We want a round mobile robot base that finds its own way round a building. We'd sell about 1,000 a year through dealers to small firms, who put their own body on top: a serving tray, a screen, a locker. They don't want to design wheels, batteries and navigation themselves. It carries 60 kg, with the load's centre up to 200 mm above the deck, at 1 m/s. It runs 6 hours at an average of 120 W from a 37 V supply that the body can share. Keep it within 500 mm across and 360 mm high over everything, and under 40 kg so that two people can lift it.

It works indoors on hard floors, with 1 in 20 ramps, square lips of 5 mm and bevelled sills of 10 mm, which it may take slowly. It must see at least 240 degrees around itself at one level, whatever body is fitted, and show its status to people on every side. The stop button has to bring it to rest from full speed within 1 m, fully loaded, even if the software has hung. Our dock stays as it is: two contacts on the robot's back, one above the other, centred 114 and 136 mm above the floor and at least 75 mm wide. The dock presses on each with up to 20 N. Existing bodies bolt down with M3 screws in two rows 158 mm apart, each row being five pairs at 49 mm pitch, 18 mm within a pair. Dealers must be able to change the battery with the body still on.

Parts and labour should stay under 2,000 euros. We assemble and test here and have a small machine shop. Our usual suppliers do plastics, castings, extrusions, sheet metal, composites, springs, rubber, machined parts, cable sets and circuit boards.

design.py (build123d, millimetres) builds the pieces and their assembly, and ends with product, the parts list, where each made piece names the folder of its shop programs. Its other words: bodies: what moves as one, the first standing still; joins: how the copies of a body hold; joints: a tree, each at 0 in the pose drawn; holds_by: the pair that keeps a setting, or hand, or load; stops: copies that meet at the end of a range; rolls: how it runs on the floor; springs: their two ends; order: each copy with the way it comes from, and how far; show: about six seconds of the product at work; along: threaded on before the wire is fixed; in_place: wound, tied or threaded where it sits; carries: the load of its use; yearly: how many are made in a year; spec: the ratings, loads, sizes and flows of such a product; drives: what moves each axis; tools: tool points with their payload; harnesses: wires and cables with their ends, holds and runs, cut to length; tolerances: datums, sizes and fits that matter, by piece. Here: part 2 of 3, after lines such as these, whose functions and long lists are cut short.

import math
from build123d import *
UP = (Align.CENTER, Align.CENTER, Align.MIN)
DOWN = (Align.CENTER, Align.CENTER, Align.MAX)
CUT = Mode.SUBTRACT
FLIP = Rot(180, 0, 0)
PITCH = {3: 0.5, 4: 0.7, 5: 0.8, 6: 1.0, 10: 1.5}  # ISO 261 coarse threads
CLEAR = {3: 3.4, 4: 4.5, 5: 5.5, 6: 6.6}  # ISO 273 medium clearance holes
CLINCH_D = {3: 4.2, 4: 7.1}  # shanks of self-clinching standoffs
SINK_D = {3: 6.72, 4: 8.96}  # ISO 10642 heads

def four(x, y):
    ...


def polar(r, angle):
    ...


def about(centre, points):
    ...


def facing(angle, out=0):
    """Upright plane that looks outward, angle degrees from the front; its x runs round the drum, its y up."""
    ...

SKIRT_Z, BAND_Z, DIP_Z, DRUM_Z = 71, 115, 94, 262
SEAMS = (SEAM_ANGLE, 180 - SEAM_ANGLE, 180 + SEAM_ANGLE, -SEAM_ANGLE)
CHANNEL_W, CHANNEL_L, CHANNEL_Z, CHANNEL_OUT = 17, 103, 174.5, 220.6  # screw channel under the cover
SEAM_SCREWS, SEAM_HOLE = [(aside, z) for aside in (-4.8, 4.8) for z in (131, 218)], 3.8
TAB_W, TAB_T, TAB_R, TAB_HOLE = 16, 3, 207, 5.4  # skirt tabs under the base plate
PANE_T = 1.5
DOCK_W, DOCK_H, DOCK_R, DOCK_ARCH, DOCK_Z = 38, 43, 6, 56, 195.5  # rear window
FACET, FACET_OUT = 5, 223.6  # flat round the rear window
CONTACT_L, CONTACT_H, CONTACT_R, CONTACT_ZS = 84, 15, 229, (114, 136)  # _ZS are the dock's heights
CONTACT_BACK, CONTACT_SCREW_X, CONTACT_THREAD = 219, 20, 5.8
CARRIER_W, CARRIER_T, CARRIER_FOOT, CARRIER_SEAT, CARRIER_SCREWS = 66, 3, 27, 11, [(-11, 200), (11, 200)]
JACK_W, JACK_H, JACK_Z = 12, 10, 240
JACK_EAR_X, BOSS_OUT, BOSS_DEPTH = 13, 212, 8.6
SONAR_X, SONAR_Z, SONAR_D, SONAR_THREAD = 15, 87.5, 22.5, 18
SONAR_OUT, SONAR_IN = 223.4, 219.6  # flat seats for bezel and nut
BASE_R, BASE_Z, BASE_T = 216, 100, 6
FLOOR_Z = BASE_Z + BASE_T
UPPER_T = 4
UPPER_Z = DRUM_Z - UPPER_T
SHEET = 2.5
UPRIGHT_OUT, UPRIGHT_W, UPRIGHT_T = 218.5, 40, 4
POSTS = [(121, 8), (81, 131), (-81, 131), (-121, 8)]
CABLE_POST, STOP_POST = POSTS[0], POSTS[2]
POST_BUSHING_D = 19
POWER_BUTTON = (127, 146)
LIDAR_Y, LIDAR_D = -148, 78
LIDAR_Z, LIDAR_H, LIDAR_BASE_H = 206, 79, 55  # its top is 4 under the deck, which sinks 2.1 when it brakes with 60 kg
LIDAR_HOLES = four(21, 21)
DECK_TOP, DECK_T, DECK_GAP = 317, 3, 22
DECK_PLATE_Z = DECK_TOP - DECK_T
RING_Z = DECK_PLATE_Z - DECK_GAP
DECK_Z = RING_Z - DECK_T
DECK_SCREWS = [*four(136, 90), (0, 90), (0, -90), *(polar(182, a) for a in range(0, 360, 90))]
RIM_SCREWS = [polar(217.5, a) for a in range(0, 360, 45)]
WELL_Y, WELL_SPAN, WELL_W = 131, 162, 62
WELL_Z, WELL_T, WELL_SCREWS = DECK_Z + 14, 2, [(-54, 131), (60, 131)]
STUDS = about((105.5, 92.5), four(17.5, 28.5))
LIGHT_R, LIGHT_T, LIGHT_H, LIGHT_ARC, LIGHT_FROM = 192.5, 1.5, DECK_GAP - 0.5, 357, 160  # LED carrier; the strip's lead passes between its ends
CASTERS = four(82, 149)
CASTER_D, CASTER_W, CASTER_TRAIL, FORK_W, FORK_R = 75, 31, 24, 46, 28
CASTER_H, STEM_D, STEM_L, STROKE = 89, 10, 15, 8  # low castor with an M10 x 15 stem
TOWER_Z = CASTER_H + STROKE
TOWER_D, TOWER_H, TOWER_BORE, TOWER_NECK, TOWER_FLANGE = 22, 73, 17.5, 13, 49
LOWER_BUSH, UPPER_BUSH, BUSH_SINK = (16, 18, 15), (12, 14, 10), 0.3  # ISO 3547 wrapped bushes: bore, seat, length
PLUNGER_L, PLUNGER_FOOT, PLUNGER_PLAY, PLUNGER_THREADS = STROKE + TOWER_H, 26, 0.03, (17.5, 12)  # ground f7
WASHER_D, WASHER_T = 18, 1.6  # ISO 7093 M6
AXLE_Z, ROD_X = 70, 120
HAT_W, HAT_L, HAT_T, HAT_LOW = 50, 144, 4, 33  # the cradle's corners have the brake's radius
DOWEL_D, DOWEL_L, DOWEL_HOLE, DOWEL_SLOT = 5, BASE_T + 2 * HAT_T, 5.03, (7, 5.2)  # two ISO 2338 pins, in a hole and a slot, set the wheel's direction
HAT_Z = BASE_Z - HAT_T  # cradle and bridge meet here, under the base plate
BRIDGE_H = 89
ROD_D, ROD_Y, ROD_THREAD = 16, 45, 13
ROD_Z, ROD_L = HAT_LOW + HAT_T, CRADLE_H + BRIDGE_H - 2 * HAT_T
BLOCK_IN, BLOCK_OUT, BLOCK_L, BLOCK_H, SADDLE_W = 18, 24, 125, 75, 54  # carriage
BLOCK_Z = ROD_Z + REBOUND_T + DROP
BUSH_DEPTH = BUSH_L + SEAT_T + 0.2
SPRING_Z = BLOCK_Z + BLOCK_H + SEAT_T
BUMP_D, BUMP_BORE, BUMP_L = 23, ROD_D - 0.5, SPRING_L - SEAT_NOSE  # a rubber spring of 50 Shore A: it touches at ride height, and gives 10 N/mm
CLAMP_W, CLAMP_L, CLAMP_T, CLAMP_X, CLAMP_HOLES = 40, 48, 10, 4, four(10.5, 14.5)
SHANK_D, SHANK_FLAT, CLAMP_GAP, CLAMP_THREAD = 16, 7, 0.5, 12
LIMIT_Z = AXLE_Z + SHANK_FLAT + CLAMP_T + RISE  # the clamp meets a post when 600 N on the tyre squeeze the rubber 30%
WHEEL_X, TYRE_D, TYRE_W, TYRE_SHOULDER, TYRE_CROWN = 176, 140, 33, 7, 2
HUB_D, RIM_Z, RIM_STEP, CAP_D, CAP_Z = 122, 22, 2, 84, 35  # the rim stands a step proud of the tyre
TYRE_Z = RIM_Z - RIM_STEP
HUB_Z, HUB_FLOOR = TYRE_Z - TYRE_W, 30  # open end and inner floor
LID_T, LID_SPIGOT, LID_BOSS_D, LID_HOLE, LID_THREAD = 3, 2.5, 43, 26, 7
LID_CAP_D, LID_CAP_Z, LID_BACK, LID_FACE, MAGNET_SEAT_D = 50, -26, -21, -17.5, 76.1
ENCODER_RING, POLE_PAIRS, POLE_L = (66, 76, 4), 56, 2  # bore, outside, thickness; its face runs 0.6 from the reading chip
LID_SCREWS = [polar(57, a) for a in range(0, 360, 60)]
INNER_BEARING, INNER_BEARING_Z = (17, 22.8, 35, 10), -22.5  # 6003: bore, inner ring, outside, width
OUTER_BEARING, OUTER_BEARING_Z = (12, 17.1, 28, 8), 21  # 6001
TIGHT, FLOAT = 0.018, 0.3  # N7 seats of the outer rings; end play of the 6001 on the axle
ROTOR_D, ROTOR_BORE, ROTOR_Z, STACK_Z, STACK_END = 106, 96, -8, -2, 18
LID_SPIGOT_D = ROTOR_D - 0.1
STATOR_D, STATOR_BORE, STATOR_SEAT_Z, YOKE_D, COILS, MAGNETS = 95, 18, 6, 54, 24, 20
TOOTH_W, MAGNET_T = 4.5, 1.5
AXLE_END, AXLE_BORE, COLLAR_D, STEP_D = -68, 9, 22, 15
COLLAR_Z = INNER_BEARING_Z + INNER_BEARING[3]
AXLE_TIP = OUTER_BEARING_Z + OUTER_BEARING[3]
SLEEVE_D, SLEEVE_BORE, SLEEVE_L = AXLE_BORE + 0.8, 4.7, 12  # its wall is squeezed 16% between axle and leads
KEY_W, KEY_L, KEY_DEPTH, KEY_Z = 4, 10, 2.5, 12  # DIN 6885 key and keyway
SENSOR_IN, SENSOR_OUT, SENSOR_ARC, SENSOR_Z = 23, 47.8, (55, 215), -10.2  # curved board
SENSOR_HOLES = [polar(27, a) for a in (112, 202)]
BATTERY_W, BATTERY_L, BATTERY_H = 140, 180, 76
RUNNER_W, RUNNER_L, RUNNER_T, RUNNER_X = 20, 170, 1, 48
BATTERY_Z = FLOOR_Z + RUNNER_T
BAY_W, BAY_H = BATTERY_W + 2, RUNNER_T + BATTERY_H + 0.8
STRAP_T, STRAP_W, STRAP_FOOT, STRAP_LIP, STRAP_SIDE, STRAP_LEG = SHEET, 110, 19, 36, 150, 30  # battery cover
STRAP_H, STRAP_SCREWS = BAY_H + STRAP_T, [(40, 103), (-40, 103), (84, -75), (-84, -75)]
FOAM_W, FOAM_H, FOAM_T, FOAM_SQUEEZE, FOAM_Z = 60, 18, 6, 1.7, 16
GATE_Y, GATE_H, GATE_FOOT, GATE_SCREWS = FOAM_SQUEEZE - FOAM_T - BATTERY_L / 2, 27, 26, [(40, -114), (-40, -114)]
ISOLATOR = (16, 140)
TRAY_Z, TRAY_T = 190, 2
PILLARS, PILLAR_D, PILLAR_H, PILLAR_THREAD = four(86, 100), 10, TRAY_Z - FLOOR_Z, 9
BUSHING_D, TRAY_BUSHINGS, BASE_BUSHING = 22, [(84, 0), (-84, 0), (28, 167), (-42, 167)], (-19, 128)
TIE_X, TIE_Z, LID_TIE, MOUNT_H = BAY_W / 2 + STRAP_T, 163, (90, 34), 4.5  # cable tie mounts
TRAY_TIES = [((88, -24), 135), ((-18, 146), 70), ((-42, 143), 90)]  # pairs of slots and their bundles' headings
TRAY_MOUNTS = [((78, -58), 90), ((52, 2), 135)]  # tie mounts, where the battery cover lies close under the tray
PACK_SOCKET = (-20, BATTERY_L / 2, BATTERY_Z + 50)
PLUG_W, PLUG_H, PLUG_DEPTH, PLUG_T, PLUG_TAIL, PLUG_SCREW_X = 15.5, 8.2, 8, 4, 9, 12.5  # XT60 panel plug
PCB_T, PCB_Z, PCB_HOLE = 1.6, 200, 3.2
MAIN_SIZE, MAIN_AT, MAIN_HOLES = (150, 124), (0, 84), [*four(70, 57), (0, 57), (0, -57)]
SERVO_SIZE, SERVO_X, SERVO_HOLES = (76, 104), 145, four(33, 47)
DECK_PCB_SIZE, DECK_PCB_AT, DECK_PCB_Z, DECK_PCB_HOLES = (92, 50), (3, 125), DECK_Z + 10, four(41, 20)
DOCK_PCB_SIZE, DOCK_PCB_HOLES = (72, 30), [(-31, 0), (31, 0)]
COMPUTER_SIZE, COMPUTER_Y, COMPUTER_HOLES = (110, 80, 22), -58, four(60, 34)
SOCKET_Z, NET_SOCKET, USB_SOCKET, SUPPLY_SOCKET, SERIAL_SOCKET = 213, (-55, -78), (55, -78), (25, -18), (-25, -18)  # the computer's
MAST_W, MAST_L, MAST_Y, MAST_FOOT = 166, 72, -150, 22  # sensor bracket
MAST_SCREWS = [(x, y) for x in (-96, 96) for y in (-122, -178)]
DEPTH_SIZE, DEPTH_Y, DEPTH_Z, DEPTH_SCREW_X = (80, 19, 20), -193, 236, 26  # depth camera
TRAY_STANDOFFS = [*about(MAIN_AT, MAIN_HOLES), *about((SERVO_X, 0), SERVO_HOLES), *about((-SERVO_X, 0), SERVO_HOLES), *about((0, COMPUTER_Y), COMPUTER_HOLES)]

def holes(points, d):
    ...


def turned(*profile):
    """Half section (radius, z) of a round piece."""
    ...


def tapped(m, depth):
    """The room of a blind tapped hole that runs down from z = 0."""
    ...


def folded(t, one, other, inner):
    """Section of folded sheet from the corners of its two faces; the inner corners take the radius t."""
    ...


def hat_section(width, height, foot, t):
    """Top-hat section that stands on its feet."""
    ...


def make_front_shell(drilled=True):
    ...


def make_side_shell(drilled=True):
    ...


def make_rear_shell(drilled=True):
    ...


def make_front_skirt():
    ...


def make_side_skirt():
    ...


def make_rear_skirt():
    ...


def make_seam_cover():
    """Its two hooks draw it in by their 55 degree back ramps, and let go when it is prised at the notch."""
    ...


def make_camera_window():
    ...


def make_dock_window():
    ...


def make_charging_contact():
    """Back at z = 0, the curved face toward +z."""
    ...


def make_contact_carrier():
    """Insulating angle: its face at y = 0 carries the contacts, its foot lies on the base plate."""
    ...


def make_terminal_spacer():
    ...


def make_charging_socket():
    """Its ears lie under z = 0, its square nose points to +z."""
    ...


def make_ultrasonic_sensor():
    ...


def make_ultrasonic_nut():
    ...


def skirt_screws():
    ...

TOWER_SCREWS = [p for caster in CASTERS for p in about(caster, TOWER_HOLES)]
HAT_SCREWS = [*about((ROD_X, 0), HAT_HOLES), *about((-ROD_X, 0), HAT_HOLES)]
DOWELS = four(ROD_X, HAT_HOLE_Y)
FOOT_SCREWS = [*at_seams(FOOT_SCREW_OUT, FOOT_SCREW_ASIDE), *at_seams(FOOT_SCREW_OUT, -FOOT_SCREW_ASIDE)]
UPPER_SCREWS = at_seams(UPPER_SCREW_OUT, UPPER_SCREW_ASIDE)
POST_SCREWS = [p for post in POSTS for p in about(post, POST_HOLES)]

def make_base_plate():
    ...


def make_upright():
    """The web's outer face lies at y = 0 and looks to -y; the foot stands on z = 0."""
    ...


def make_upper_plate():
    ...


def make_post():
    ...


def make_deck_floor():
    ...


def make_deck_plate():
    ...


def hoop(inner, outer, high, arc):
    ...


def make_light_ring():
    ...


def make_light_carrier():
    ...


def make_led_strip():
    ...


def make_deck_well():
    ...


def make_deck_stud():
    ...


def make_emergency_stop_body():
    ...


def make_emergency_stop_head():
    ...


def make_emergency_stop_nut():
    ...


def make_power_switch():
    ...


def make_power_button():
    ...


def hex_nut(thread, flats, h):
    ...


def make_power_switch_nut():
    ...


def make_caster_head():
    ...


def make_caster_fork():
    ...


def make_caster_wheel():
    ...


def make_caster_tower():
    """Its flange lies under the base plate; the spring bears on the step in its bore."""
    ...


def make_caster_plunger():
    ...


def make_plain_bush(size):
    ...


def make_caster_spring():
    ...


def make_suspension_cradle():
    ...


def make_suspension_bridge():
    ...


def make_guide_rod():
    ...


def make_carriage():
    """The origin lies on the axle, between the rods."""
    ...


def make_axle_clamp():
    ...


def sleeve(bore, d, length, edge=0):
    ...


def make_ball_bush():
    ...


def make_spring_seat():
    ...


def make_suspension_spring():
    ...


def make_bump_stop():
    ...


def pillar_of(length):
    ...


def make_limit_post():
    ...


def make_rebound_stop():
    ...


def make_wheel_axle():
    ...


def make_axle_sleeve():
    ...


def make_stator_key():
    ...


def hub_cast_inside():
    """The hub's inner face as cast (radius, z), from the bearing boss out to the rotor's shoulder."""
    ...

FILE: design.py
def make_wheel_hub():
    seat, rim = (OUTER_BEARING[2] - TIGHT) / 2, ROTOR_D / 2
    with BuildPart() as hub:
        revolve(turned((0, CAP_Z), (0, HUB_FLOOR + 0.5), (seat - 2.5, HUB_FLOOR + 0.5), (seat - 2.5, AXLE_TIP), (seat, AXLE_TIP), (seat, OUTER_BEARING_Z + 0.5),
                       (seat + 0.5, OUTER_BEARING_Z), *hub_cast_inside(), (rim, STACK_END), (rim, HUB_Z + 0.5), (rim + 0.5, HUB_Z),
                       (HUB_D / 2, HUB_Z), (HUB_D / 2, RIM_Z), (CAP_D / 2, CAP_Z)), Axis.Z)
        with Locations((0, 0, HUB_Z)):
            with Locations(*LID_SCREWS):
                add(tapped(3, LID_THREAD), rotation=(180, 0, 0), mode=CUT)
    return hub.part


def cover_back():
    """The cover's turned back (radius, z), from the bearing's cap out to the flange."""
    cap = LID_CAP_D / 2
    return [(cap - 0.5, LID_CAP_Z), (cap, LID_CAP_Z + 0.5), (cap, LID_BACK), (CAP_D / 2, LID_BACK), (ROTOR_D / 2 + 0.5, HUB_Z - LID_T)]


def cover_cast_inside():
    """The cover's dish as cast (radius, z), from the spigot in to the encoder ring's seat."""
    return [(49.5, HUB_Z + LID_SPIGOT), (49, HUB_Z - 0.7), (39, LID_FACE + 1), (MAGNET_SEAT_D / 2, LID_FACE + 1)]


def make_wheel_cover():
    seat, spigot, rim, lip = (INNER_BEARING[2] - TIGHT) / 2, LID_SPIGOT_D / 2, HUB_D / 2 - 0.5, HUB_Z + LID_SPIGOT
    with BuildPart() as cover:
        revolve(turned((LID_HOLE / 2, LID_CAP_Z), *cover_back(), (rim, HUB_Z - LID_T), (rim, HUB_Z), (spigot, HUB_Z), (spigot, lip - 0.4), (spigot - 0.4, lip), *cover_cast_inside(),
                       (MAGNET_SEAT_D / 2, LID_FACE), (LID_BOSS_D / 2, LID_FACE), (LID_BOSS_D / 2, COLLAR_Z), (seat + 0.5, COLLAR_Z), (seat, COLLAR_Z - 0.5),
                       (seat, INNER_BEARING_Z), (LID_HOLE / 2, INNER_BEARING_Z)), Axis.Z)
        with Locations(*LID_SCREWS):
            Hole(CLEAR[3] / 2)
    return cover.part


def make_tyre():
    with BuildPart() as tyre:
        with BuildSketch(Plane.XZ) as section:
            with BuildLine():
                tread = SagittaArc((TYRE_D / 2 - TYRE_CROWN, TYRE_Z), (TYRE_D / 2 - TYRE_CROWN, HUB_Z), TYRE_CROWN)
                Polyline(tread @ 0, (HUB_D / 2, TYRE_Z), (HUB_D / 2, HUB_Z), tread @ 1)
            make_face()
            fillet(section.vertices().group_by(Axis.X)[-1], TYRE_SHOULDER)
        revolve(axis=Axis.Z)
    return tyre.part


def stator_teeth():
    with BuildSketch(Plane.XY.offset(STACK_Z)) as teeth:
        with PolarLocations(38, COILS):
            Rectangle(17, TOOTH_W)
    return teeth.sketch


def make_motor_stator():
    with BuildPart() as stator:
        with BuildSketch(Plane.XY.offset(STACK_Z)):
            Circle(STATOR_D / 2)
            Circle(STATOR_D / 2 - 2.5, mode=CUT)
            with PolarLocations(STATOR_D / 2 - 1, COILS, 180 / COILS):
                Rectangle(5, 2, mode=CUT)
            Circle(YOKE_D / 2 + 4)
            Circle(YOKE_D / 2, mode=CUT)
        extrude(amount=STACK_END - STACK_Z)
        extrude(stator_teeth(), STACK_END - STACK_Z)
        revolve(turned((STATOR_BORE / 2, STATOR_SEAT_Z), (14, STATOR_SEAT_Z), (14, 13), (YOKE_D / 2 + 1, 13), (YOKE_D / 2 + 1, STACK_END), (STATOR_BORE / 2, STACK_END)), Axis.Z)
        with Locations((STATOR_BORE / 2, 0, STATOR_SEAT_Z)):
            Box(3.6, KEY_W, STACK_END, align=UP, mode=CUT)
        with Locations(*[(x, -y, SENSOR_Z) for x, y in SENSOR_HOLES]):
            Cylinder(3, 14 - SENSOR_Z, align=UP)
            Cylinder(3 / 2, 7, align=UP, mode=CUT)
    return stator.part


def make_motor_winding():
    with BuildPart() as winding:
        with BuildSketch(*[facing(90 + 360 * k / COILS, 32) for k in range(COILS)]):
            with Locations((0, (STACK_Z + STACK_END) / 2)):
                RectangleRounded(7.8, STACK_END - STACK_Z + 7, 3.2)
        extrude(amount=12)
        revolve(turned((33, STACK_END + 2), (35.5, STACK_END + 2), (35.5, STACK_END + 4.5), (33, STACK_END + 4.5)), Axis.Z)  # star point
        extrude(stator_teeth(), STACK_END - STACK_Z, mode=CUT)
    return winding.part


def make_motor_rotor():
    with BuildPart() as rotor:
        with BuildSketch(Plane.XY.offset(ROTOR_Z)):
            Circle(ROTOR_D / 2 - 0.04)
            Circle(ROTOR_BORE / 2, mode=CUT)
            with PolarLocations(ROTOR_BORE / 2, MAGNETS):  # gaps between the magnets
                Rectangle(2 * MAGNET_T, 1.5, mode=CUT)
        extrude(amount=STACK_END - ROTOR_Z)
    return rotor.part


def make_bearing_inner_ring(size):
    return sleeve(size[0], size[1], size[3])


def make_bearing_outer_ring(size):
    return sleeve(size[1] + 0.4, size[2], size[3], 0.3)  # with the balls and both seals


def make_encoder_ring():
    return sleeve(*ENCODER_RING)


# Battery, boards and sensors: all but the lidar's head lie under the skin

def make_battery():
    with BuildPart() as pack:
        Box(BATTERY_W, BATTERY_L, BATTERY_H, align=UP)
        fillet(pack.edges(), 4)
        with BuildSketch(Plane.XZ.offset(-BATTERY_L / 2)) as mouth:  # XT60 socket behind a funnel
            with Locations((PACK_SOCKET[0], PACK_SOCKET[2] - BATTERY_Z)):
                Rectangle(PLUG_W + 0.4, PLUG_H + 0.4)
        extrude(amount=PLUG_DEPTH + 0.5, mode=CUT)
        extrude(offset(mouth.sketch, 2, kind=Kind.INTERSECTION, mode=Mode.PRIVATE), 3, taper=34, mode=CUT)
        with BuildSketch(Plane.XY.offset(BATTERY_H - 32)):  # pull strap
            with Locations((0, -BATTERY_L / 2)):
                RectangleRounded(90, 44, 20)
                RectangleRounded(87, 41, 18.5, mode=CUT)
        extrude(amount=20)
    return pack.part


def make_pack_plug():
    """Its flange stands on z = 0, outside the battery cover; its nose points down."""
    with BuildPart() as plug:
        with BuildSketch():
            RectangleRounded(2 * PLUG_SCREW_X + 9, 14, 3)
            holes([(-PLUG_SCREW_X, 0), (PLUG_SCREW_X, 0)], CLEAR[3])
        extrude(amount=PLUG_T)
        Box(PLUG_W, PLUG_H, PLUG_TAIL, align=UP)
        Box(PLUG_W, PLUG_H, STRAP_T + PLUG_DEPTH, align=DOWN)
        chamfer(plug.edges().group_by(Axis.Z)[0], 0.5)
    return plug.part


def make_battery_runner():
    with BuildPart() as runner:
        with BuildSketch():
            RectangleRounded(RUNNER_W, RUNNER_L, 4)
        extrude(amount=RUNNER_T)
    return runner.part


def make_battery_pad():
    with BuildPart() as pad:
        with BuildSketch():
            RectangleRounded(FOAM_W, FOAM_H, 4)
        extrude(amount=FOAM_T)
    return pad.part


PLUG_SCREWS = about((PACK_SOCKET[0], PACK_SOCKET[2] - FLOOR_Z), [(-PLUG_SCREW_X, 0), (PLUG_SCREW_X, 0)])


def make_battery_cover():
    """A tunnel on three feet, open to the front; the pack slides in onto the plug in its back wall."""
    t, back, high = STRAP_T, BATTERY_L / 2, STRAP_H
    over = [(back + t + STRAP_FOOT, t), (back + t, t), (back + t, high), (0, high)]
    under = [(back + t + STRAP_FOOT, 0), (back, 0), (back, high - t), (0, high - t)]
    with BuildPart() as cover:
        extrude(Plane.XZ.offset(back) * hat_section(BAY_W + 2 * t, high, STRAP_FOOT, t), STRAP_SIDE, dir=(0, 1, 0))
        with BuildSketch(Plane.YZ):  # room for the motor leads
            with Locations((STRAP_LEG - back, 0)):
                RectangleRounded(BATTERY_L, 2 * (high - STRAP_LIP), 6, align=(Align.MIN, Align.CENTER))
        extrude(amount=BAY_W, both=True, mode=CUT)
        extrude(Plane.YZ * folded(t, over, under, [over[1], under[2]]), STRAP_W / 2, both=True)
        with BuildSketch(Plane.XZ):
            with Locations((PACK_SOCKET[0], PACK_SOCKET[2] - FLOOR_Z)):
                RectangleRounded(PLUG_W + 1, PLUG_H + 1, 0.5)
            with Locations(*PLUG_SCREWS):
                Circle(3 / 2)
        extrude(amount=-BATTERY_L, mode=CUT)
        with Locations(*STRAP_SCREWS):
            Cylinder(CLEAR[5] / 2 + 0.5, t, align=UP, mode=CUT)
    return cover.part


def make_battery_gate():
    """Its pad holds the pack on its plug; without it the pack is drawn out by its strap, under the sensor bracket."""
    t = STRAP_T
    inner = [(GATE_Y - t - GATE_FOOT, t), (GATE_Y - t, t), (GATE_Y - t, GATE_H)]
    with BuildPart() as gate:
        extrude(Plane.YZ * folded(t, inner, [(GATE_Y - t - GATE_FOOT, 0), (GATE_Y, 0), (GATE_Y, GATE_H)], inner), STRAP_W / 2, both=True)
        with Locations(*GATE_SCREWS):
            Cylinder(CLEAR[5] / 2, t, align=UP, mode=CUT)
    return gate.part


def make_isolator_switch():
    """Its body stands on z = 0, its bush and lever point down."""
    with BuildPart() as switch:
        Box(30, 17, 19, align=UP)
        Cylinder(6, 11, align=DOWN)
        with Locations(Location((0, 0, -9), (0, 12, 0))):
            Cone(2.6, 1.8, 14, align=DOWN)
        with Locations((-10, 0, 19), (10, 0, 19)):
            Box(0.8, 6.3, 8, align=UP)
    return switch.part


def make_isolator_nut():
    return hex_nut(12, 15, 2.5)


def make_tray_pillar():
    return pillar_of(PILLAR_H)


def make_electronics_tray():
    with BuildPart() as tray:
        with BuildSketch() as outline:
            with Locations((0, 21)):
                Rectangle(200, 258)
            with Locations((0, 160)):
                Rectangle(124, 50)
            Rectangle(2 * SERVO_X + SERVO_SIZE[0] + 8, SERVO_SIZE[1] + 8)
            fillet(outline.vertices(), 6)
            holes(TRAY_BUSHINGS, BUSHING_D)
            with Locations(*[Location(at, heading) for at, heading in TRAY_TIES]):
                with GridLocations(0, 7, 1, 2):
                    SlotOverall(7, 3, mode=CUT)
            holes(PILLARS, CLEAR[5] + 0.3)
            holes(TRAY_STANDOFFS, CLINCH_D[3])
            with Locations(MAIN_AT, (0, COMPUTER_Y)):  # air slots
                with GridLocations(18, 0, 5, 1):
                    SlotOverall(50, 7, rotation=90, mode=CUT)
        extrude(amount=TRAY_T)
    return tray.part


def make_bushing(t, hole=BUSHING_D):
    """Snaps into a plate that stands on z = 0."""
    r = hole / 2 - 0.1
    with BuildPart() as bushing:
        revolve(turned((r - 1.4, -2.5), (r - 0.4, -2.5), (r + 0.6, -0.5), (r + 0.6, -0.1), (r, -0.1), (r, t), (r + 1.5, t), (r + 1.5, t + 1), (r + 1, t + 1.5),
                       (r - 0.6, t + 1.5), (r - 1.4, t + 0.7)), Axis.Z)
        with Locations((0, 0, t)):
            with PolarLocations(r, 8):
                Box(4, 1, t + 3, align=DOWN, mode=CUT)
    return bushing.part


def make_tie_mount():
    """The bundle lies along x."""
    with BuildPart() as mount:
        with BuildSketch():
            RectangleRounded(19, 19, 2)
        extrude(amount=1.4)
        Box(8, 5, MOUNT_H, align=UP)
        with Locations((0, 0, 1.4)):
            Box(5, 5, 1.9, align=UP, mode=CUT)
    return mount.part


def make_sensor_bracket():
    """Stands on z = 0 under the lidar; its front flange carries the depth camera."""
    t, high, front = SHEET, LIDAR_Z - FLOOR_Z, DEPTH_Y - MAST_Y
    top = DEPTH_Z - FLOOR_Z + 8
    with BuildPart() as bracket:
        extrude(Plane.XZ * hat_section(MAST_W, high, MAST_FOOT, t), MAST_L / 2, both=True)
        inner = [(0, high), (front + t, high), (front + t, top)]
        extrude(Plane.YZ * folded(t, inner, [(0, high - t), (front, high - t), (front, top)], inner), DEPTH_SCREW_X + 8, both=True)
        with BuildSketch(Plane((0, -MAST_Y, 0))):
            for points, d in ((MAST_SCREWS, CLEAR[5] + 0.7), (about((0, LIDAR_Y), LIDAR_HOLES), CLEAR[3])):
                with Locations(*points):
                    Circle(d / 2)
        extrude(amount=high, mode=CUT)
        with BuildSketch(Plane.XZ):
            with Locations((-DEPTH_SCREW_X, DEPTH_Z - FLOOR_Z), (DEPTH_SCREW_X, DEPTH_Z - FLOOR_Z)):
                Circle(CLEAR[3] / 2)
        extrude(amount=MAST_L, mode=CUT)
        with BuildSketch(Plane.YZ):  # arches over the caster towers
            RectangleRounded(TOWER_D + 8, 2 * (high - 18), 10)
        extrude(amount=MAST_W, both=True, mode=CUT)
    return bracket.part


def make_lidar_base():
    with BuildPart() as base:
        Cylinder(LIDAR_D / 2, LIDAR_BASE_H, align=UP)
        chamfer(base.edges().sort_by(Axis.Z)[0], 1)
        Cylinder(3, LIDAR_BASE_H + 6, align=UP)  # spindle
        with Locations(*LIDAR_HOLES):
            Cylinder(3 / 2, 7, align=UP, mode=CUT)
    return base.part


def make_lidar_window():
    with BuildPart() as hood:
        Cylinder(LIDAR_D / 2, LIDAR_H - LIDAR_BASE_H, align=UP)
        fillet(hood.edges().sort_by(Axis.Z)[-1], 2)
        Cylinder(LIDAR_D / 2 - 2, LIDAR_H - LIDAR_BASE_H - 2, align=UP, mode=CUT)
    return hood.part


def make_lidar_rotor():
    with BuildPart() as rotor:
        Cylinder(31, 4, align=UP)
        Box(40, 34, 20, align=UP)
        Cylinder(3.05, 6.5, align=UP, mode=CUT)
        with Locations(Location((-9, -17, 12), (90, 0, 0)), Location((9, -17, 12), (90, 0, 0))):
            Cylinder(6.5, 8, align=UP)  # sender's and receiver's lenses
    return rotor.part


def make_depth_camera():
    """Its back lies at y = 0 and it looks to -y."""
    wide, deep, high = DEPTH_SIZE
    with BuildPart() as camera:
        with BuildSketch(Plane.XZ):
            RectangleRounded(wide, high, 4)
        extrude(amount=deep)
        with BuildSketch(Plane.XZ.offset(deep)):
            with Locations((-20, 0), (-7, 0), (7, 0), (20, 0)):
                Circle(4)
        extrude(amount=-1, mode=CUT)
        with BuildSketch(Plane.XZ):
            with GridLocations(2 * DEPTH_SCREW_X, 0, 2, 1):
                Circle(3 / 2)
        extrude(amount=7, mode=CUT)
        with BuildSketch(Plane.YZ.offset(wide / 2)):  # USB-C socket
            with Locations((-deep / 2, 0)):
                SlotOverall(8.6, 2.8, rotation=90)
        extrude(amount=-7, mode=CUT)
    return camera.part


def make_navigation_computer():
    wide, deep, high = COMPUTER_SIZE
    with BuildPart() as computer:
        with BuildSketch():
            RectangleRounded(wide + 20, deep, 4)
            holes(COMPUTER_HOLES, CLEAR[3])
        extrude(amount=PCB_T)
        with BuildSketch():
            RectangleRounded(wide, deep, 3)
        extrude(amount=high)
        with BuildSketch(Plane.XY.offset(high)):  # fins beside the fan
            with GridLocations(76, 6, 2, 12):
                Rectangle(28, 1.6)
        extrude(amount=9)
        for (x, y), size in ((NET_SOCKET, (28, 12, 7)), (USB_SOCKET, (26, 13, 5.5)), (SUPPLY_SOCKET, (8, 12, 6.2)), (SERIAL_SOCKET, (10.5, 12, 6.2))):  # RJ45, USB-A, JST XH
            with Locations((x, y - COMPUTER_Y, SOCKET_Z - PCB_Z)):
                Box(*size, mode=CUT)
    return computer.part


def make_computer_fan():
    with BuildPart() as fan:
        with BuildSketch():
            RectangleRounded(40, 40, 3)
            Circle(19, mode=CUT)
            Circle(9)
            with PolarLocations(14, 7):
                Rectangle(14, 1.2, rotation=30)
        extrude(amount=10)
    return fan.part


def bare_board(size, mounts):
    with BuildPart() as board:
        with BuildSketch():
            RectangleRounded(*size, 2)
            holes(mounts, PCB_HOLE)
        extrude(amount=PCB_T)
    return board.part


def make_main_board():
    return bare_board(MAIN_SIZE, MAIN_HOLES)


def make_servo_board():
    return bare_board(SERVO_SIZE, SERVO_HOLES)


def make_deck_board():
    return bare_board(DECK_PCB_SIZE, DECK_PCB_HOLES)


def make_dock_board():
    return bare_board(DOCK_PCB_SIZE, DOCK_PCB_HOLES)


def make_encoder_board():
    with BuildPart() as board:
        add(hoop(SENSOR_IN, SENSOR_OUT, PCB_T, SENSOR_ARC[1] - SENSOR_ARC[0]), rotation=(0, 0, SENSOR_ARC[0]))
        with Locations(*SENSOR_HOLES):
            Hole(PCB_HOLE / 2)
    return board.part


# Standard fasteners

def screw(m, length, head, key, top):
    """head: the head's half section, from the shank to the axis."""
    with BuildPart() as part:
        revolve(turned((0, -length), (0.38 * m, -length), (m / 2, 0.12 * m - length), *head), Axis.Z)
        with BuildSketch(Plane.XY.offset(top)):
            RegularPolygon(key / 2, 6, major_radius=False)
        extrude(amount=-0.35 * m, mode=CUT)
    return part.part


def make_cap_screw(m, length):
    d, key = {6: (10, 5)}[m]
    return screw(m, length, [(m / 2, 0), (d / 2, 0), (d / 2, 0.9 * m), (0.45 * d, m), (0, m)], key, m)


def make_button_screw(m, length):
    d, key = {3: (5.7, 2), 4: (7.6, 2.5), 5: (9.5, 3), 6: (10.5, 4)}[m]
    h = 0.55 * m
    return screw(m, length, [(m / 2, 0), (d / 2, 0), (d / 2, 0.15 * h), (0.45 * d, 0.42 * h), (0.35 * d, 0.76 * h), (0.23 * d, h), (0, h)], key, h)


def make_rod_screw():
    return screw(6, 12, [(3, 0), (6.8, 0), (6.8, 1.2), (5, 1.2), (3.7, 2.6), (2.4, 3.3), (0, 3.3)], 4, 3.3)  # ISO 7380-2


def make_thumb_screw():
    with BuildPart() as part:  # DIN 464 M5 x 8, its knurl coarse
        revolve(turned((0, -8), (2, -8), (2.5, -7.5), (2.5, 0), (5, 0), (5, 7.5), (10, 7.5), (10, 11.5), (0, 11.5)), Axis.Z)
        with PolarLocations(10, 18, 5):
            Cylinder(0.5, 11.5, align=UP, mode=CUT)
    return part.part


def make_countersunk_screw(m, length):
    return screw(m, length, [(m / 2, (m - SINK_D[m]) / 2), (SINK_D[m] / 2, 0), (0, 0)], {3: 2, 4: 2.5}[m], 0)


def make_tapping_screw():
    with BuildPart() as part:
        revolve(turned((0, -9.5), (0.3, -9.5), (1.45, -7.2), (1.45, 0), (2.75, 0), (2.75, 1.4), (1.8, 2.4), (0, 2.4)), Axis.Z)
        with Locations((0, 0, 2.4)):
            Box(2.8, 0.6, 1.3, align=DOWN, mode=CUT)
            Box(0.6, 2.8, 1.3, align=DOWN, mode=CUT)
    return part.part


def make_washer():
    return sleeve(6.4, WASHER_D, WASHER_T)


def make_dowel():
    with BuildPart() as pin:
        Cylinder(DOWEL_D / 2, DOWEL_L, align=UP)
        chamfer(pin.edges().filter_by(GeomType.CIRCLE), 0.5)
    return pin.part


def make_standoff(m, length):
    return sleeve(m, CLINCH_D[m], length)


# Places: of each pair the left one (+x) comes first

SIDES = [Rot(0, 0, 0), Rot(0, 0, 180)]
WHEELS = [side * Plane((WHEEL_X, 0, AXLE_Z), x_dir=(0, 0, 1), z_dir=(1, 0, 0)).location for side in SIDES]
ENCODER = Pos(0, 0, SENSOR_Z) * FLIP
RODS = four(ROD_X, ROD_Y)
PACK_PLUG = Location(Vector(PACK_SOCKET) + (0, STRAP_T, 0), (-90, 0, 0))
SWIVELS = [Location((x, y, 0), (0, 0, 180 if y > 0 else 0)) for x, y in CASTERS]


def above(points, z):
    return [Pos(x, y, z) for x, y in points]


def below(points, z):
    return [Pos(x, y, z) * FLIP for x, y in points]


def behind(x, z, out):
    """On the rear of the drum, z pointing outward."""
    return facing(180, out).location * Pos(x, z)


if __name__ == "__main__":
    side_shell, side_skirt, seam_cover, upright, post, stud = make_side_shell(), make_side_skirt(), make_seam_cover(), make_upright(), make_post(), make_deck_stud()
    caster_head, caster_fork, caster_wheel, tower, plunger = make_caster_head(), make_caster_fork(), make_caster_wheel(), make_caster_tower(), make_caster_plunger()
    cradle, bridge, rod, carriage, clamp, bush = make_suspension_cradle(), make_suspension_bridge(), make_guide_rod(), make_carriage(), make_axle_clamp(), make_ball_bush()
    seat, spring, bump, rebound = make_spring_seat(), make_suspension_spring(), make_bump_stop(), make_rebound_stop()
    axle, key, hub, wheel_cover, tyre = make_wheel_axle(), make_stator_key(), make_wheel_hub(), make_wheel_cover(), make_tyre()
    stator, winding, rotor, encoder_ring, encoder_board = make_motor_stator(), make_motor_winding(), make_motor_rotor(), make_encoder_ring(), make_encoder_board()
    contact, sonar, sonar_nut = make_charging_contact(), make_ultrasonic_sensor(), make_ultrasonic_nut()
    runner, pillar, bushing, servo_board = make_battery_runner(), make_tray_pillar(), make_bushing(TRAY_T), make_servo_board()
    m3x6, m3x8, m4x8, m4x10, m5x8, m5x10, m5x12, m6x12 = (make_button_screw(*size) for size in ((3, 6), (3, 8), (4, 8), (4, 10), (5, 8), (5, 10), (5, 12), (6, 12)))
    m6x14, m6x20, sunk_m3, sunk_m4, tapping = make_cap_screw(6, 14), make_cap_screw(6, 20), make_countersunk_screw(3, 8), make_countersunk_screw(4, 8), make_tapping_screw()
    assembly = Compound(children=[
        Pos(0, 0, BASE_Z) * make_base_plate(),  # Base plate-1
        *[Rot(0, 0, a) * Pos(0, -UPRIGHT_OUT, FLOOR_Z) * upright for a in SEAMS],  # Upright
        *[at * m5x10 for at in above(FOOT_SCREWS, FLOOR_Z + UPRIGHT_T)],  # Upright screw
        Pos(0, 0, UPPER_Z) * make_upper_plate(),  # Upper plate-1
        *[at * sunk_m4 for at in above(UPPER_SCREWS, DRUM_Z)],  # Upper plate screw
        *[at * post for at in above(POSTS, DRUM_Z)],  # Post
        *[at * m4x10 for at in below(POST_SCREWS, UPPER_Z) + above(POST_SCREWS, RING_Z)],  # Post screw
        *[at * make_bushing(UPPER_T, POST_BUSHING_D) for at in below([CABLE_POST, STOP_POST], DRUM_Z)],  # Lid bushing
        Pos(*CABLE_POST, DECK_Z) * make_bushing(DECK_T, POST_BUSHING_D),  # Deck bushing-1
        *[at * caster_head for at in SWIVELS],  # Caster head
        *[at * caster_fork for at in SWIVELS],  # Caster fork
        *[at * Location((0, -CASTER_TRAIL, CASTER_D / 2), (0, 90, 0)) * caster_wheel for at in SWIVELS],  # Caster wheel
        *[at * plunger for at in above(CASTERS, CASTER_H)],  # Caster plunger
        *[at * make_caster_spring() for at in above(CASTERS, CASTER_H + PLUNGER_FOOT)],  # Caster spring
        *[at * tower for at in above(CASTERS, TOWER_Z)],  # Caster tower
        *[at * make_plain_bush(LOWER_BUSH) for at in above(CASTERS, TOWER_Z + BUSH_SINK)],  # Lower bush
        *[at * make_plain_bush(UPPER_BUSH) for at in below(CASTERS, TOWER_Z + TOWER_H - BUSH_SINK)],  # Upper bush
        *[at * make_washer() for at in above(CASTERS, TOWER_Z + TOWER_H)],  # Caster washer
        *[at * m6x12 for at in above(CASTERS, TOWER_Z + TOWER_H + WASHER_T)],  # Caster screw
        *[at * m4x8 for at in below(TOWER_SCREWS, TOWER_Z)],  # Tower screw
        *[at * make_dowel() for at in above(DOWELS, FLOOR_Z - DOWEL_L)],  # Dowel pin
        *[side * Location((ROD_X, 0, HAT_Z), (0, 180, 0)) * cradle for side in SIDES],  # Suspension cradle
        *[side * Pos(ROD_X, 0, HAT_Z) * bridge for side in SIDES],  # Suspension bridge
        *[at * m6x14 for at in below(HAT_SCREWS, HAT_Z - HAT_T)],  # Bracket screw
        *[at * rod for at in above(RODS, ROD_Z)],  # Guide rod
        *[at * make_rod_screw() for at in below(RODS, HAT_LOW) + above(RODS, HAT_Z + BRIDGE_H)],  # Rod screw
        *[side * Pos(ROD_X, 0, LIMIT_Z) * make_limit_post() for side in SIDES],  # Limit post
        *[side * Pos(ROD_X, 0, HAT_Z + BRIDGE_H) * m5x12 for side in SIDES],  # Limit screw
        *[at * rebound for at in above(RODS, ROD_Z)],  # Rebound stop
        *[at * bump for at in above(RODS, ROD_Z + ROD_L - BUMP_L)],  # Bump stop
        *[at * spring for at in above(RODS, SPRING_Z)],  # Suspension spring
        *[side * Pos(ROD_X, 0, AXLE_Z) * carriage for side in SIDES],  # Carriage
        *[at * bush for at in above(RODS, BLOCK_Z + BLOCK_H - BUSH_DEPTH)],  # Ball bush
        *[at * seat for at in above(RODS, BLOCK_Z + BLOCK_H)],  # Spring seat
        *[side * Pos(ROD_X + CLAMP_X, 0, AXLE_Z + SHANK_FLAT) * clamp for side in SIDES],  # Axle clamp
        *[side * Pos(ROD_X + CLAMP_X, 0) * at * m6x20 for side in SIDES for at in above(CLAMP_HOLES, AXLE_Z + SHANK_FLAT + CLAMP_T)],  # Clamp screw
        *[at * axle for at in WHEELS],  # Wheel axle
        *[at * Pos(0, 0, AXLE_END) * make_axle_sleeve() for at in WHEELS],  # Axle sleeve
        *[at * Pos(STATOR_BORE / 2 - KEY_DEPTH, 0, KEY_Z) * key for at in WHEELS],  # Stator key
        *[at * stator for at in WHEELS],  # Motor stator
        *[at * winding for at in WHEELS],  # Motor winding
        *[at * rotor for at in WHEELS],  # Motor rotor
        *[at * ENCODER * encoder_board for at in WHEELS],  # Encoder board
        *[at * ENCODER * hole * m3x6 for at in WHEELS for hole in above(SENSOR_HOLES, PCB_T)],  # Encoder screw
        *[at * Pos(0, 0, LID_FACE) * encoder_ring for at in WHEELS],  # Encoder ring
        *[at * Pos(0, 0, INNER_BEARING_Z) * make_bearing_inner_ring(INNER_BEARING) for at in WHEELS],  # Cover bearing inner ring
        *[at * Pos(0, 0, INNER_BEARING_Z) * make_bearing_outer_ring(INNER_BEARING) for at in WHEELS],  # Cover bearing outer ring
        *[at * Pos(0, 0, OUTER_BEARING_Z) * make_bearing_inner_ring(OUTER_BEARING) for at in WHEELS],  # Hub bearing inner ring
        *[at * Pos(0, 0, OUTER_BEARING_Z) * make_bearing_outer_ring(OUTER_BEARING) for at in WHEELS],  # Hub bearing outer ring
        *[at * hub for at in WHEELS],  # Wheel hub
        *[at * tyre for at in WHEELS],  # Tyre
        *[at * wheel_cover for at in WHEELS],  # Wheel cover

        *[at * hole * m3x8 for at in WHEELS for hole in below(LID_SCREWS, HUB_Z - LID_T)],  # Wheel cover screw
        Pos(0, 0, BATTERY_Z) * make_battery(),  # Battery-1
        *[side * Pos(RUNNER_X, 0, FLOOR_Z) * runner for side in SIDES],  # Battery runner
        Pos(0, 0, FLOOR_Z) * make_battery_cover(),  # Battery cover-1
        *[at * m5x8 for at in above(STRAP_SCREWS, FLOOR_Z + STRAP_T)],  # Battery cover screw
        PACK_PLUG * make_pack_plug(),  # Pack plug-1
        *[PACK_PLUG * Pos(x, 0, PLUG_T) * m3x6 for x in (-PLUG_SCREW_X, PLUG_SCREW_X)],  # Plug screw
        Pos(0, 0, FLOOR_Z) * make_battery_gate(),  # Battery gate-1
        Location((0, GATE_Y, FLOOR_Z + FOAM_Z), (-90, 0, 0)) * make_battery_pad(),  # Battery pad-1
        *[at * make_thumb_screw() for at in above(GATE_SCREWS, FLOOR_Z + STRAP_T)],  # Gate thumb screw
        *[side * Location((TIE_X, 0, TIE_Z), (0, 90, 0)) * make_tie_mount() for side in SIDES],  # Tie mount
        *[at * Rot(0, 0, 40) * make_tie_mount() for at in below([LID_TIE], UPPER_Z)],  # Tie mount
        *[Location((x, y, TRAY_Z + TRAY_T), (0, 0, heading)) * make_tie_mount() for (x, y), heading in TRAY_MOUNTS],  # Tie mount
        Pos(*ISOLATOR, FLOOR_Z) * make_isolator_switch(),  # Isolator switch-1
        Pos(*ISOLATOR, BASE_Z) * make_isolator_nut(),  # Isolator nut-1
        *[at * pillar for at in above(PILLARS, FLOOR_Z)],  # Tray pillar
        *[at * m5x12 for at in below(PILLARS, BASE_Z)],  # Pillar screw
        Pos(0, 0, TRAY_Z) * make_electronics_tray(),  # Electronics tray-1
        *[at * m5x8 for at in above(PILLARS, TRAY_Z + TRAY_T)],  # Tray screw
        *[at * bushing for at in above(TRAY_BUSHINGS, TRAY_Z)],  # Tray bushing
        Pos(*BASE_BUSHING, BASE_Z) * make_bushing(BASE_T),  # Base bushing-1
        *[at * make_standoff(3, PCB_Z - TRAY_Z) for at in above(TRAY_STANDOFFS, TRAY_Z)],  # Tray standoff
        Pos(*MAIN_AT, PCB_Z) * make_main_board(),  # Main board-1
        *[side * Pos(SERVO_X, 0, PCB_Z) * servo_board for side in SIDES],  # Servo board
        Pos(0, COMPUTER_Y, PCB_Z) * make_navigation_computer(),  # Navigation computer-1
        Pos(0, COMPUTER_Y, PCB_Z + COMPUTER_SIZE[2]) * make_computer_fan(),  # Computer fan-1
        *[at * m3x6 for at in above(TRAY_STANDOFFS, PCB_Z + PCB_T)],  # Board screw
        Pos(0, MAST_Y, FLOOR_Z) * make_sensor_bracket(),  # Sensor bracket-1
        *[at * m5x8 for at in above(MAST_SCREWS, FLOOR_Z + SHEET)],  # Sensor bracket screw
        Pos(0, LIDAR_Y, LIDAR_Z) * make_lidar_base(),  # Lidar base-1
        Pos(0, LIDAR_Y, LIDAR_Z + LIDAR_BASE_H) * make_lidar_window(),  # Lidar window-1
        Pos(0, LIDAR_Y, LIDAR_Z + LIDAR_BASE_H + 0.3) * make_lidar_rotor(),  # Lidar rotor-1
        Pos(0, DEPTH_Y, DEPTH_Z) * make_depth_camera(),  # Depth camera-1
        *[at * m3x8 for at in below(about((0, LIDAR_Y), LIDAR_HOLES), LIDAR_Z - SHEET)],  # Sensor screw
        *[Location((x, DEPTH_Y + SHEET, DEPTH_Z), (-90, 0, 0)) * m3x8 for x in (DEPTH_SCREW_X, -DEPTH_SCREW_X)],  # Sensor screw
        Pos(0, CONTACT_BACK, FLOOR_Z) * make_contact_carrier(),  # Contact carrier-1
        *[at * m4x8 for at in above(CARRIER_SCREWS, FLOOR_Z + CARRIER_T)],  # Carrier screw
        *[behind(0, z, CONTACT_BACK) * contact for z in CONTACT_ZS],  # Charging contact
        *[behind(-CONTACT_SCREW_X, z, CONTACT_BACK - CARRIER_T) * make_terminal_spacer() for z in CONTACT_ZS],  # Terminal spacer
        *[behind(x, z, CONTACT_BACK - CARRIER_T) * FLIP * m3x8 for z in CONTACT_ZS for x in (-CONTACT_SCREW_X, CONTACT_SCREW_X)],  # Contact screw
        Pos(*POWER_BUTTON, DRUM_Z) * make_power_switch(),  # Power switch-1
        Pos(*POWER_BUTTON, DRUM_Z) * make_power_button(),  # Power button-1
        Pos(*POWER_BUTTON, UPPER_Z) * make_power_switch_nut(),  # Power switch nut-1
        Pos(0, 0, DECK_Z) * make_deck_floor(),  # Deck floor-1
        Location((0, 0, RING_Z), (0, 0, LIGHT_FROM)) * make_light_carrier(),  # Light carrier-1
        Location((0, 0, RING_Z + 6), (0, 0, LIGHT_FROM)) * make_led_strip(),  # LED strip-1
        Location((0, 0, RING_Z), (0, 0, 90)) * make_light_ring(),  # Light ring-1
        *[at * make_standoff(4, DECK_PLATE_Z - DECK_Z) for at in above(DECK_SCREWS, DECK_Z)],  # Deck standoff
        *[at * make_standoff(3, DECK_PLATE_Z - DECK_Z) for at in above(RIM_SCREWS, DECK_Z)],  # Rim standoff
        *[at * make_standoff(3, WELL_Z - DECK_Z) for at in above(WELL_SCREWS, DECK_Z)],  # Well standoff
        *[at * make_standoff(3, DECK_PCB_Z - DECK_Z) for at in above(about(DECK_PCB_AT, DECK_PCB_HOLES), DECK_Z)],  # Deck board standoff
        Pos(*DECK_PCB_AT, DECK_PCB_Z) * make_deck_board(),  # Deck board-1
        *[at * m3x6 for at in above(about(DECK_PCB_AT, DECK_PCB_HOLES), DECK_PCB_Z + PCB_T)],  # Deck board screw
        Pos(0, WELL_Y, WELL_Z) * make_deck_well(),  # Deck well-1
        *[at * m3x6 for at in above(WELL_SCREWS, WELL_Z + WELL_T)],  # Well screw
        *[at * stud for at in above(STUDS, RING_Z)],  # Deck stud
        *[at * sunk_m3 for at in below(STUDS, DECK_Z)],  # Stud screw
        Pos(*STOP_POST, RING_Z) * make_emergency_stop_body(),  # Emergency stop body-1
        Pos(*STOP_POST, RING_Z) * make_emergency_stop_head(),  # Emergency stop head-1
        Pos(*STOP_POST, DECK_Z) * make_emergency_stop_nut(),  # Emergency stop nut-1
        Pos(0, 0, DECK_PLATE_Z) * make_deck_plate(),  # Deck plate-1
        *[at * sunk_m4 for at in above(DECK_SCREWS, DECK_TOP)],  # Deck screw
        *[at * sunk_m3 for at in above(RIM_SCREWS, DECK_TOP)],  # Rim screw
        Rot(0, 0, 0) * make_front_shell(),  # Front shell-1
        Rot(0, 0, 0) * make_camera_window(),  # Camera window-1
        Rot(0, 0, 180) * make_rear_shell(),  # Rear shell-1
        behind(0, DOCK_Z, FACET_OUT - PANE_T) * make_dock_window(),  # Dock window-1
        behind(0, DOCK_Z, BOSS_OUT - PCB_T) * make_dock_board(),  # Dock board-1
        behind(0, JACK_Z, BOSS_OUT) * make_charging_socket(),  # Charging socket-1
        *[behind(x, DOCK_Z, BOSS_OUT - PCB_T) * FLIP * tapping for x, _ in DOCK_PCB_HOLES],  # Boss screw
        *[behind(x, JACK_Z, BOSS_OUT - 2) * FLIP * tapping for x in (-JACK_EAR_X, JACK_EAR_X)],  # Boss screw
        *[Rot(0, 0, a) * side_shell for a in (90, -90)],  # Side shell
        *[facing(a, CHANNEL_OUT).location * Pos(x, z) * m3x6 for a in SEAMS for x, z in SEAM_SCREWS],  # Shell screw
        *[Rot(0, 0, a) * seam_cover for a in SEAMS],  # Seam cover
        Rot(0, 0, 0) * make_front_skirt(),  # Front skirt-1
        Rot(0, 0, 180) * make_rear_skirt(),  # Rear skirt-1
        *[Rot(0, 0, a) * side_skirt for a in (90, -90)],  # Side skirt
        *[at * m4x8 for at in below(skirt_screws(), BASE_Z - TAB_T)],  # Skirt screw
        *[behind(x, SONAR_Z, SONAR_OUT) * sonar for x in (-SONAR_X, SONAR_X)],  # Ultrasonic sensor
        *[behind(x, SONAR_Z, SONAR_IN) * sonar_nut for x in (-SONAR_X, SONAR_X)],  # Ultrasonic nut
    ])


def copies(name, first, last=None):
    """copies("Post", 4) are Post-1 to Post-4, copies("Post", 3, 4) the last two."""
    return [f"{name}-{k}" for k in (range(first, last + 1) if last else range(1, first + 1))]


def share(name, each, n):
    """The copies that belong to the n-th of several like units."""
    return copies(name, each * (n - 1) + 1, each * n)


def made(material, finish, *names):
    return {name: {"folder": name.lower().replace(" ", "_"), "material": material, "finish": finish} for name in names}


def standard(size, *names):
    return {name: {"bought": size} for name in names}


def locked(size, *names):
    """Self-locking screws: liquid thread lock would crack the ABS."""
    return standard(f"{size} with nylon patch", *names)


def unit(sold_as, material, finish, grams, *threads, **more):
    return {"bought": sold_as, "material": material, "finish": finish, "grams": grams, **({"threads": list(threads)} if threads else {}), **more}


def thread(male, d, start, end, pitch=None):
    return {"male": male, "d": d, "pitch": pitch or PITCH[d], "from": list(start), "to": list(end)}


def put(what, way=(0, 0, 1), travel=30):
    return {"put": [what] if isinstance(what, str) else what, "from": [round(v, 5) for v in way], "travel": travel}


def group(name, first, *steps):
    return {"group": name, "steps": [{"put": [first] if isinstance(first, str) else first}, *steps]}


TOP, UNDER, FRONT, REAR = (0, 0, 1), (0, 0, -1), (0, -1, 0), (0, 1, 0)
HANDS = [(1, "left", 1), (2, "right", -1)]  # copy number, name, side of x
CORNERS = list(enumerate(("front left", "rear left", "rear right", "front right"), 1))
FLOOR_STANDOFFS = copies("Deck standoff", 10) + copies("Rim standoff", 8) + copies("Well standoff", 2) + copies("Deck board standoff", 4)
BLACK, WHITE, GREY, DARK = "#1b1b1d paint", "#f4f4f4 plastic", "#7f8a93 plastic", "#151515 plastic"
MOTOR = "frameless outer-rotor brushless motor 106 x 20, 36 V 150 W, 3 N m rated, 9 N m peak, N35SH magnets"
CASTER = "low swivel castor, stem M10 x 15, 75 x 31 polyurethane, two ball races, 50 kg"
LIDAR = "2D lidar scanner 78 x 79, 905 nm, 25 m, 10 Hz, with motor and encoder, Ethernet, 12 V 4 W"
COMPUTER = "navigation computer 110 x 80 with fan and Wi-Fi, 12 V 15 W"
STOP = "short-body emergency stop switch, 16 mm hole, screw-on 30 mm mushroom, twist release, 2 NC, 5 A"
POWER = "panel push button 19 mm, latching, flush, 48 V 5 A"
ISOLATOR_UNIT = "battery isolator toggle switch M12, 48 V 30 A, 6.3 tabs"
SONAR = "ultrasonic range sensor M18, 40 kHz, 5 V 0.1 W, with lead"


def drive_steps(n, hand, x):
    """A hub wheel, then the sprung module that carries it."""
    out, inward = (x, 0, 0), (-x, 0, 0)
    return [
        group(f"{hand} stator", f"Wheel axle-{n}",
              put(f"Stator key-{n}"),
              put([f"Motor stator-{n}", f"Motor winding-{n}"], out, 50),
              put(f"Encoder board-{n}", inward, 70),
              put(share("Encoder screw", 2, n), inward, 70),
              put(f"Axle sleeve-{n}", inward)),
        group(f"{hand} hub", f"Wheel hub-{n}",
              put(f"Tyre-{n}", out, 70),  # moulded on, not pushed on
              put([f"Hub bearing inner ring-{n}", f"Hub bearing outer ring-{n}"], inward, 50),
              put(f"Motor rotor-{n}", inward, 50)),
        group(f"{hand} cover", f"Wheel cover-{n}",
              put([f"Cover bearing inner ring-{n}", f"Cover bearing outer ring-{n}"], out),
              put(f"Encoder ring-{n}", out)),
        group(f"{hand} hub wheel", f"@{hand} stator",
              put(f"@{hand} cover", inward, 70),  # pressed on by a tube on the bearing's inner ring
              put(f"@{hand} hub", out, 70),
              put(share("Wheel cover screw", 6, n), inward)),
        group(f"{hand} slide", f"Carriage-{n}",
              put(share("Ball bush", 2, n), TOP, 70),
              put(share("Spring seat", 2, n)),
              put(f"@{hand} hub wheel", out, 60),
              put(f"Axle clamp-{n}", TOP, 80),
              put(share("Clamp screw", 4, n), TOP, 80)),
        group(f"{hand} bridge", f"Suspension bridge-{n}", put(f"Limit post-{n}", UNDER, 100), put(f"Limit screw-{n}")),
        group(f"{hand} drive", f"Suspension cradle-{n}",
              put(share("Guide rod", 2, n), TOP, 90),
              put(share("Rod screw", 2, n), UNDER),
              put(share("Rebound stop", 2, n), TOP, 160),
              put(f"@{hand} slide", TOP, 200),
              put(share("Suspension spring", 2, n), TOP, 80),
              put(share("Bump stop", 2, n), TOP, 80),
              put(f"@{hand} bridge", TOP, 100),
              put(share("Rod screw", 2, n + 2))),
    ]


def caster_steps(n, corner):
    """A bushed tower, and the sprung caster that goes into it."""
    return [group(f"{corner} tower", f"Caster tower-{n}", put(f"Lower bush-{n}", UNDER), put(f"Upper bush-{n}")),
            group(f"{corner} leg", [f"Caster head-{n}", f"Caster fork-{n}", f"Caster wheel-{n}"],
                  put(f"Caster plunger-{n}"),  # with thread lock
                  put(f"Caster spring-{n}", TOP, 70))]


def skin_steps(panel, band, way, seam_halves, tab_screws):
    """A shell with two screws in each of its seams, then the skirt under it."""
    return [put(panel, way, 110), *[put(share("Shell screw", 2, k), facing(SEAMS[(k - 1) // 2]).z_dir) for k in seam_halves],
            put(band, way, 110), put(copies("Skirt screw", *tab_screws), UNDER, 110)]


# Wiring

def plug(board, ref, **more):
    return {"board": board, "ref": ref, **more}


def main(ref, **more):
    return plug("Main board-1", ref, **more)


def end(on, by, at, out, row=(1, 0, 0), **more):
    return {"on": on, "by": by, "at": list(at), "out": list(out), "row": list(row), **more}


def tie(on, at, along, **more):
    return {"tie": on, "at": list(at), "along": list(along), **more}


def tray_tie(k, z, aside=0):
    at, heading = TRAY_TIES[k]
    return tie("Electronics tray-1", (*about(at, [polar(aside, heading + 90)])[0], z), (*polar(1, heading), 0))


def mount_tie(k):
    at, heading = TRAY_MOUNTS[k]
    return tie(f"Tie mount-{4 + k}", (*at, TRAY_Z + TRAY_T + MOUNT_H + 2), (*polar(1, heading), 0))


def tape(on, at, along):
    return {"by": "tape", "on": on, "at": list(at), "along": list(along)}


def pin_to_pin(size, amps, *cores, ends="ab"):
    """Wires between like pins of two ends; each core is a net and a colour, None an empty pin."""
    return [[core.split()[0], f"{ends[0]}.{k}", f"{ends[1]}.{k}", f"{size} {core.split()[1]}", amps] for k, core in enumerate(cores, 1) if core]


def lead(name, after, a, b, way, cores, cover=None, **holds):
    """One run from end a to end b; cores: its wires, or one cable."""
    content = {"wires": cores} if isinstance(cores, list) else {"cables": [{**cores, "from": "a", "to": "b"}]}
    run = ["a", *way, "b"]
    return {"name": name, "after": after, "ends": {"a": a, "b": b}, "holds": holds, "runs": [{"via": run, "cover": cover} if cover else run], **content}


def motor_harness(n, hand, s):
    """Phases and sensor lines leave through the hollow axle, and hang in a bow for the suspension's travel."""
    def at(x, y, z):
        return [s * x, s * y, z]

    return {"name": f"Motor {hand}", "after": f"Encoder screw-{2 * n}",
            "ends": {"coils": end(f"Motor winding-{n}", "lead", at(WHEEL_X - 4.2, 0, AXLE_Z + 32), UNDER, REAR, pitch=2),
                     "encoder": plug(f"Encoder board-{n}", "J1"),
                     "phases": plug(f"Servo board-{n}", "J3", after=TRAY_ON, fitted_in_place=True),
                     "sensors": plug(f"Servo board-{n}", "J4", after=TRAY_ON, fitted_in_place=True)},
            "holds": {"port": {"at": at(WHEEL_X - 24, 0, AXLE_Z), "along": [1, 0, 0], "body": f"{hand} carriage"},
                      "mouth": {"by": f"Axle sleeve-{n}", "at": at(WHEEL_X + AXLE_END + SLEEVE_L / 2, 0, AXLE_Z), "along": [1, 0, 0]},
                      "tie": tie(f"Tie mount-{n}", at(TIE_X + MOUNT_H + 2.8, 0, TIE_Z), TOP, after="Battery cover screw-4")},
            "runs": [{"via": ["coils", 47, at(169, -1, 73), "port"], "cover": "sleeve"},
                     {"via": ["encoder", 67, at(167, 14, 98), at(169, 3, 86), at(167, 2, 72), "port"], "cover": "sleeve"},
                     ["port", 38, "mouth"],
                     {"via": ["mouth", 121, at(86, 0, 76), at(84, 0, 120), "tie"], "cover": "braid"},
                     ["tie", 105, at(82, -2, 193), at(100, -14, 232), "phases"], ["tie", 95, at(82, 3, 193), at(99, 17, 222), "sensors"]],
            "wires": pin_to_pin("AWG20 silicone", 3.3, "U yellow", "V green", "W blue", ends=("coils", "phases"))
            + pin_to_pin("AWG28 flex", 0.05, "+5V red", "GND black", "HALL_U yellow", "HALL_V green", "HALL_W blue", "ENC_A white", "ENC_B grey", ends=("encoder", "sensors"))}


def sonar_harnesses(n, hand, s):
    """The extension is laid with the tray; the sensor's own lead meets it under the base plate, beside the skirt's screws."""
    cores = [[net.format(hand[0].upper()), str(k), str(k), colour, 0.02] for k, (net, colour) in enumerate(SONAR_CORES, 1)]
    cable, (x, y) = {"kind": "4x0.08 cable", "d": 3, "cores": cores}, BASE_BUSHING
    pair = {"by": "JST SM 4", "at": [x + 8 * s, y + 34, SONAR_Z], "row": [0, 0, 1], "keyed": BY_LENGTH}
    return [lead(f"Sonar {hand} extension", TRAY_ON, {**pair, "out": list(FRONT), "mates": f"Sonar {hand}.b"}, main(f"J{8 + n}", keyed=BY_LENGTH),
                 [140, [x + 3 * s, y + 2, 103], [2 * s - 37, 118, 165], "tie", 90, [4 * s - 42, 167, 197], [7 * s - 46, 153, 224]], cable, tie=tray_tie(2, TRAY_Z - 1.7, -1.6 * s)),
            lead(f"Sonar {hand}", "@rear band", end(f"Ultrasonic sensor-{n}", "lead", (s * SONAR_X, SONAR_OUT - 18, SONAR_Z), FRONT),
                 {**pair, "out": list(REAR), "mates": f"Sonar {hand} extension.a"}, [40 + 4 * s], cable)]


# Rails, all from the main board:
#   VBAT    37 V pack through the isolator, 15 A fuse; charged through a 7.5 A fuse and diodes from the contacts or the socket, so that neither is ever live from the pack
#   VM      VBAT through a 10 A fuse and the drive switch, two 80 V FETs, shut once a PTC has filled both servo boards; each gives its motor 3.3 A, 10 A at peak
#   VSW     VBAT through a 5 A fuse and the power switch, to the 12 V converter, and through 3 A to the payload's socket
#   +12V    through 3.5 A: computer with its fan and the depth camera 1.5 A, lidar 0.35 A, light strip 0.6 A, stop loop
#   +5V     1 A: sonars; +3V3 from it: controller, inertial sensor, dock board
# Each hub motor with its Hall latches and encoder hangs on its servo board by its motor harness; the servo boards take commands over CAN.
# The stop loop runs from +12V through a 0.1 A fuse, the stop button and the payload's stop socket (or its jumper plug). Open, it turns off the drive switch and
# the precharge, tells the controller, and drops the brake relay on each servo board, which shorts the windings: 98 kg stop from 1 m/s in 0.5 m.
# The relays also brake whenever the power is off. Lidar and depth camera report to the computer.
# The controller reads the charging socket's voltage, and keeps the drive switch open while a charger is plugged in.
TRAY_ON, LID_ON, DECK_ON, BY_LENGTH = "Tray screw-4", "Upper plate screw-4", "Post screw-24", "by the lead's length and its label"
DRIVE_CORES = pin_to_pin("AWG16 silicone", 3.3, "GND black", "VM red")
CAN_CORES = pin_to_pin("AWG26", 0.05, "GND black", "CANH yellow", "CANL green", "RUN brown")
SONAR_CORES = [("+5V", "red"), ("TRIG_{}", "white"), ("ECHO_{}", "yellow"), ("GND", "black")]
STRIP_END = LIGHT_FROM + LIGHT_ARC
HARNESSES = [
    *[motor_harness(*hand) for hand in HANDS],
    {"name": "Battery", "after": "Plug screw-2",
     "ends": {"pack": end("Battery-1", "XT60", (PACK_PLUG * Pos(0, 0, PLUG_TAIL)).position, REAR, drawn="Pack plug-1", after="Battery-1"),
              "in": end("Isolator switch-1", "spade 6.3", (ISOLATOR[0] - 10, ISOLATOR[1], FLOOR_Z + 23), TOP, REAR, after=TRAY_ON),
              "out": end("Isolator switch-1", "spade 6.3", (ISOLATOR[0] + 10, ISOLATOR[1], FLOOR_Z + 23), TOP, REAR, after=TRAY_ON),
              "board": main("J1", keyed=BY_LENGTH, after=TRAY_ON)},
     "holds": {"tie": {**tray_tie(1, 188), "after": TRAY_ON}},
     "runs": [["pack", 60, "in"], ["pack", 62, "tie", 150, [5, 166, 176], [24, 168, 195], [19, 156, 246], "board"], ["out", 145, [29, 163, 185], [24, 154, 246], "board"]],
     "wires": [["GND", "pack.1", "board.1", "AWG14 silicone black", 10], ["PACK", "pack.2", "in.1", "AWG14 silicone red", 10], ["BAT", "out.1", "board.2", "AWG14 silicone red", 10]]},
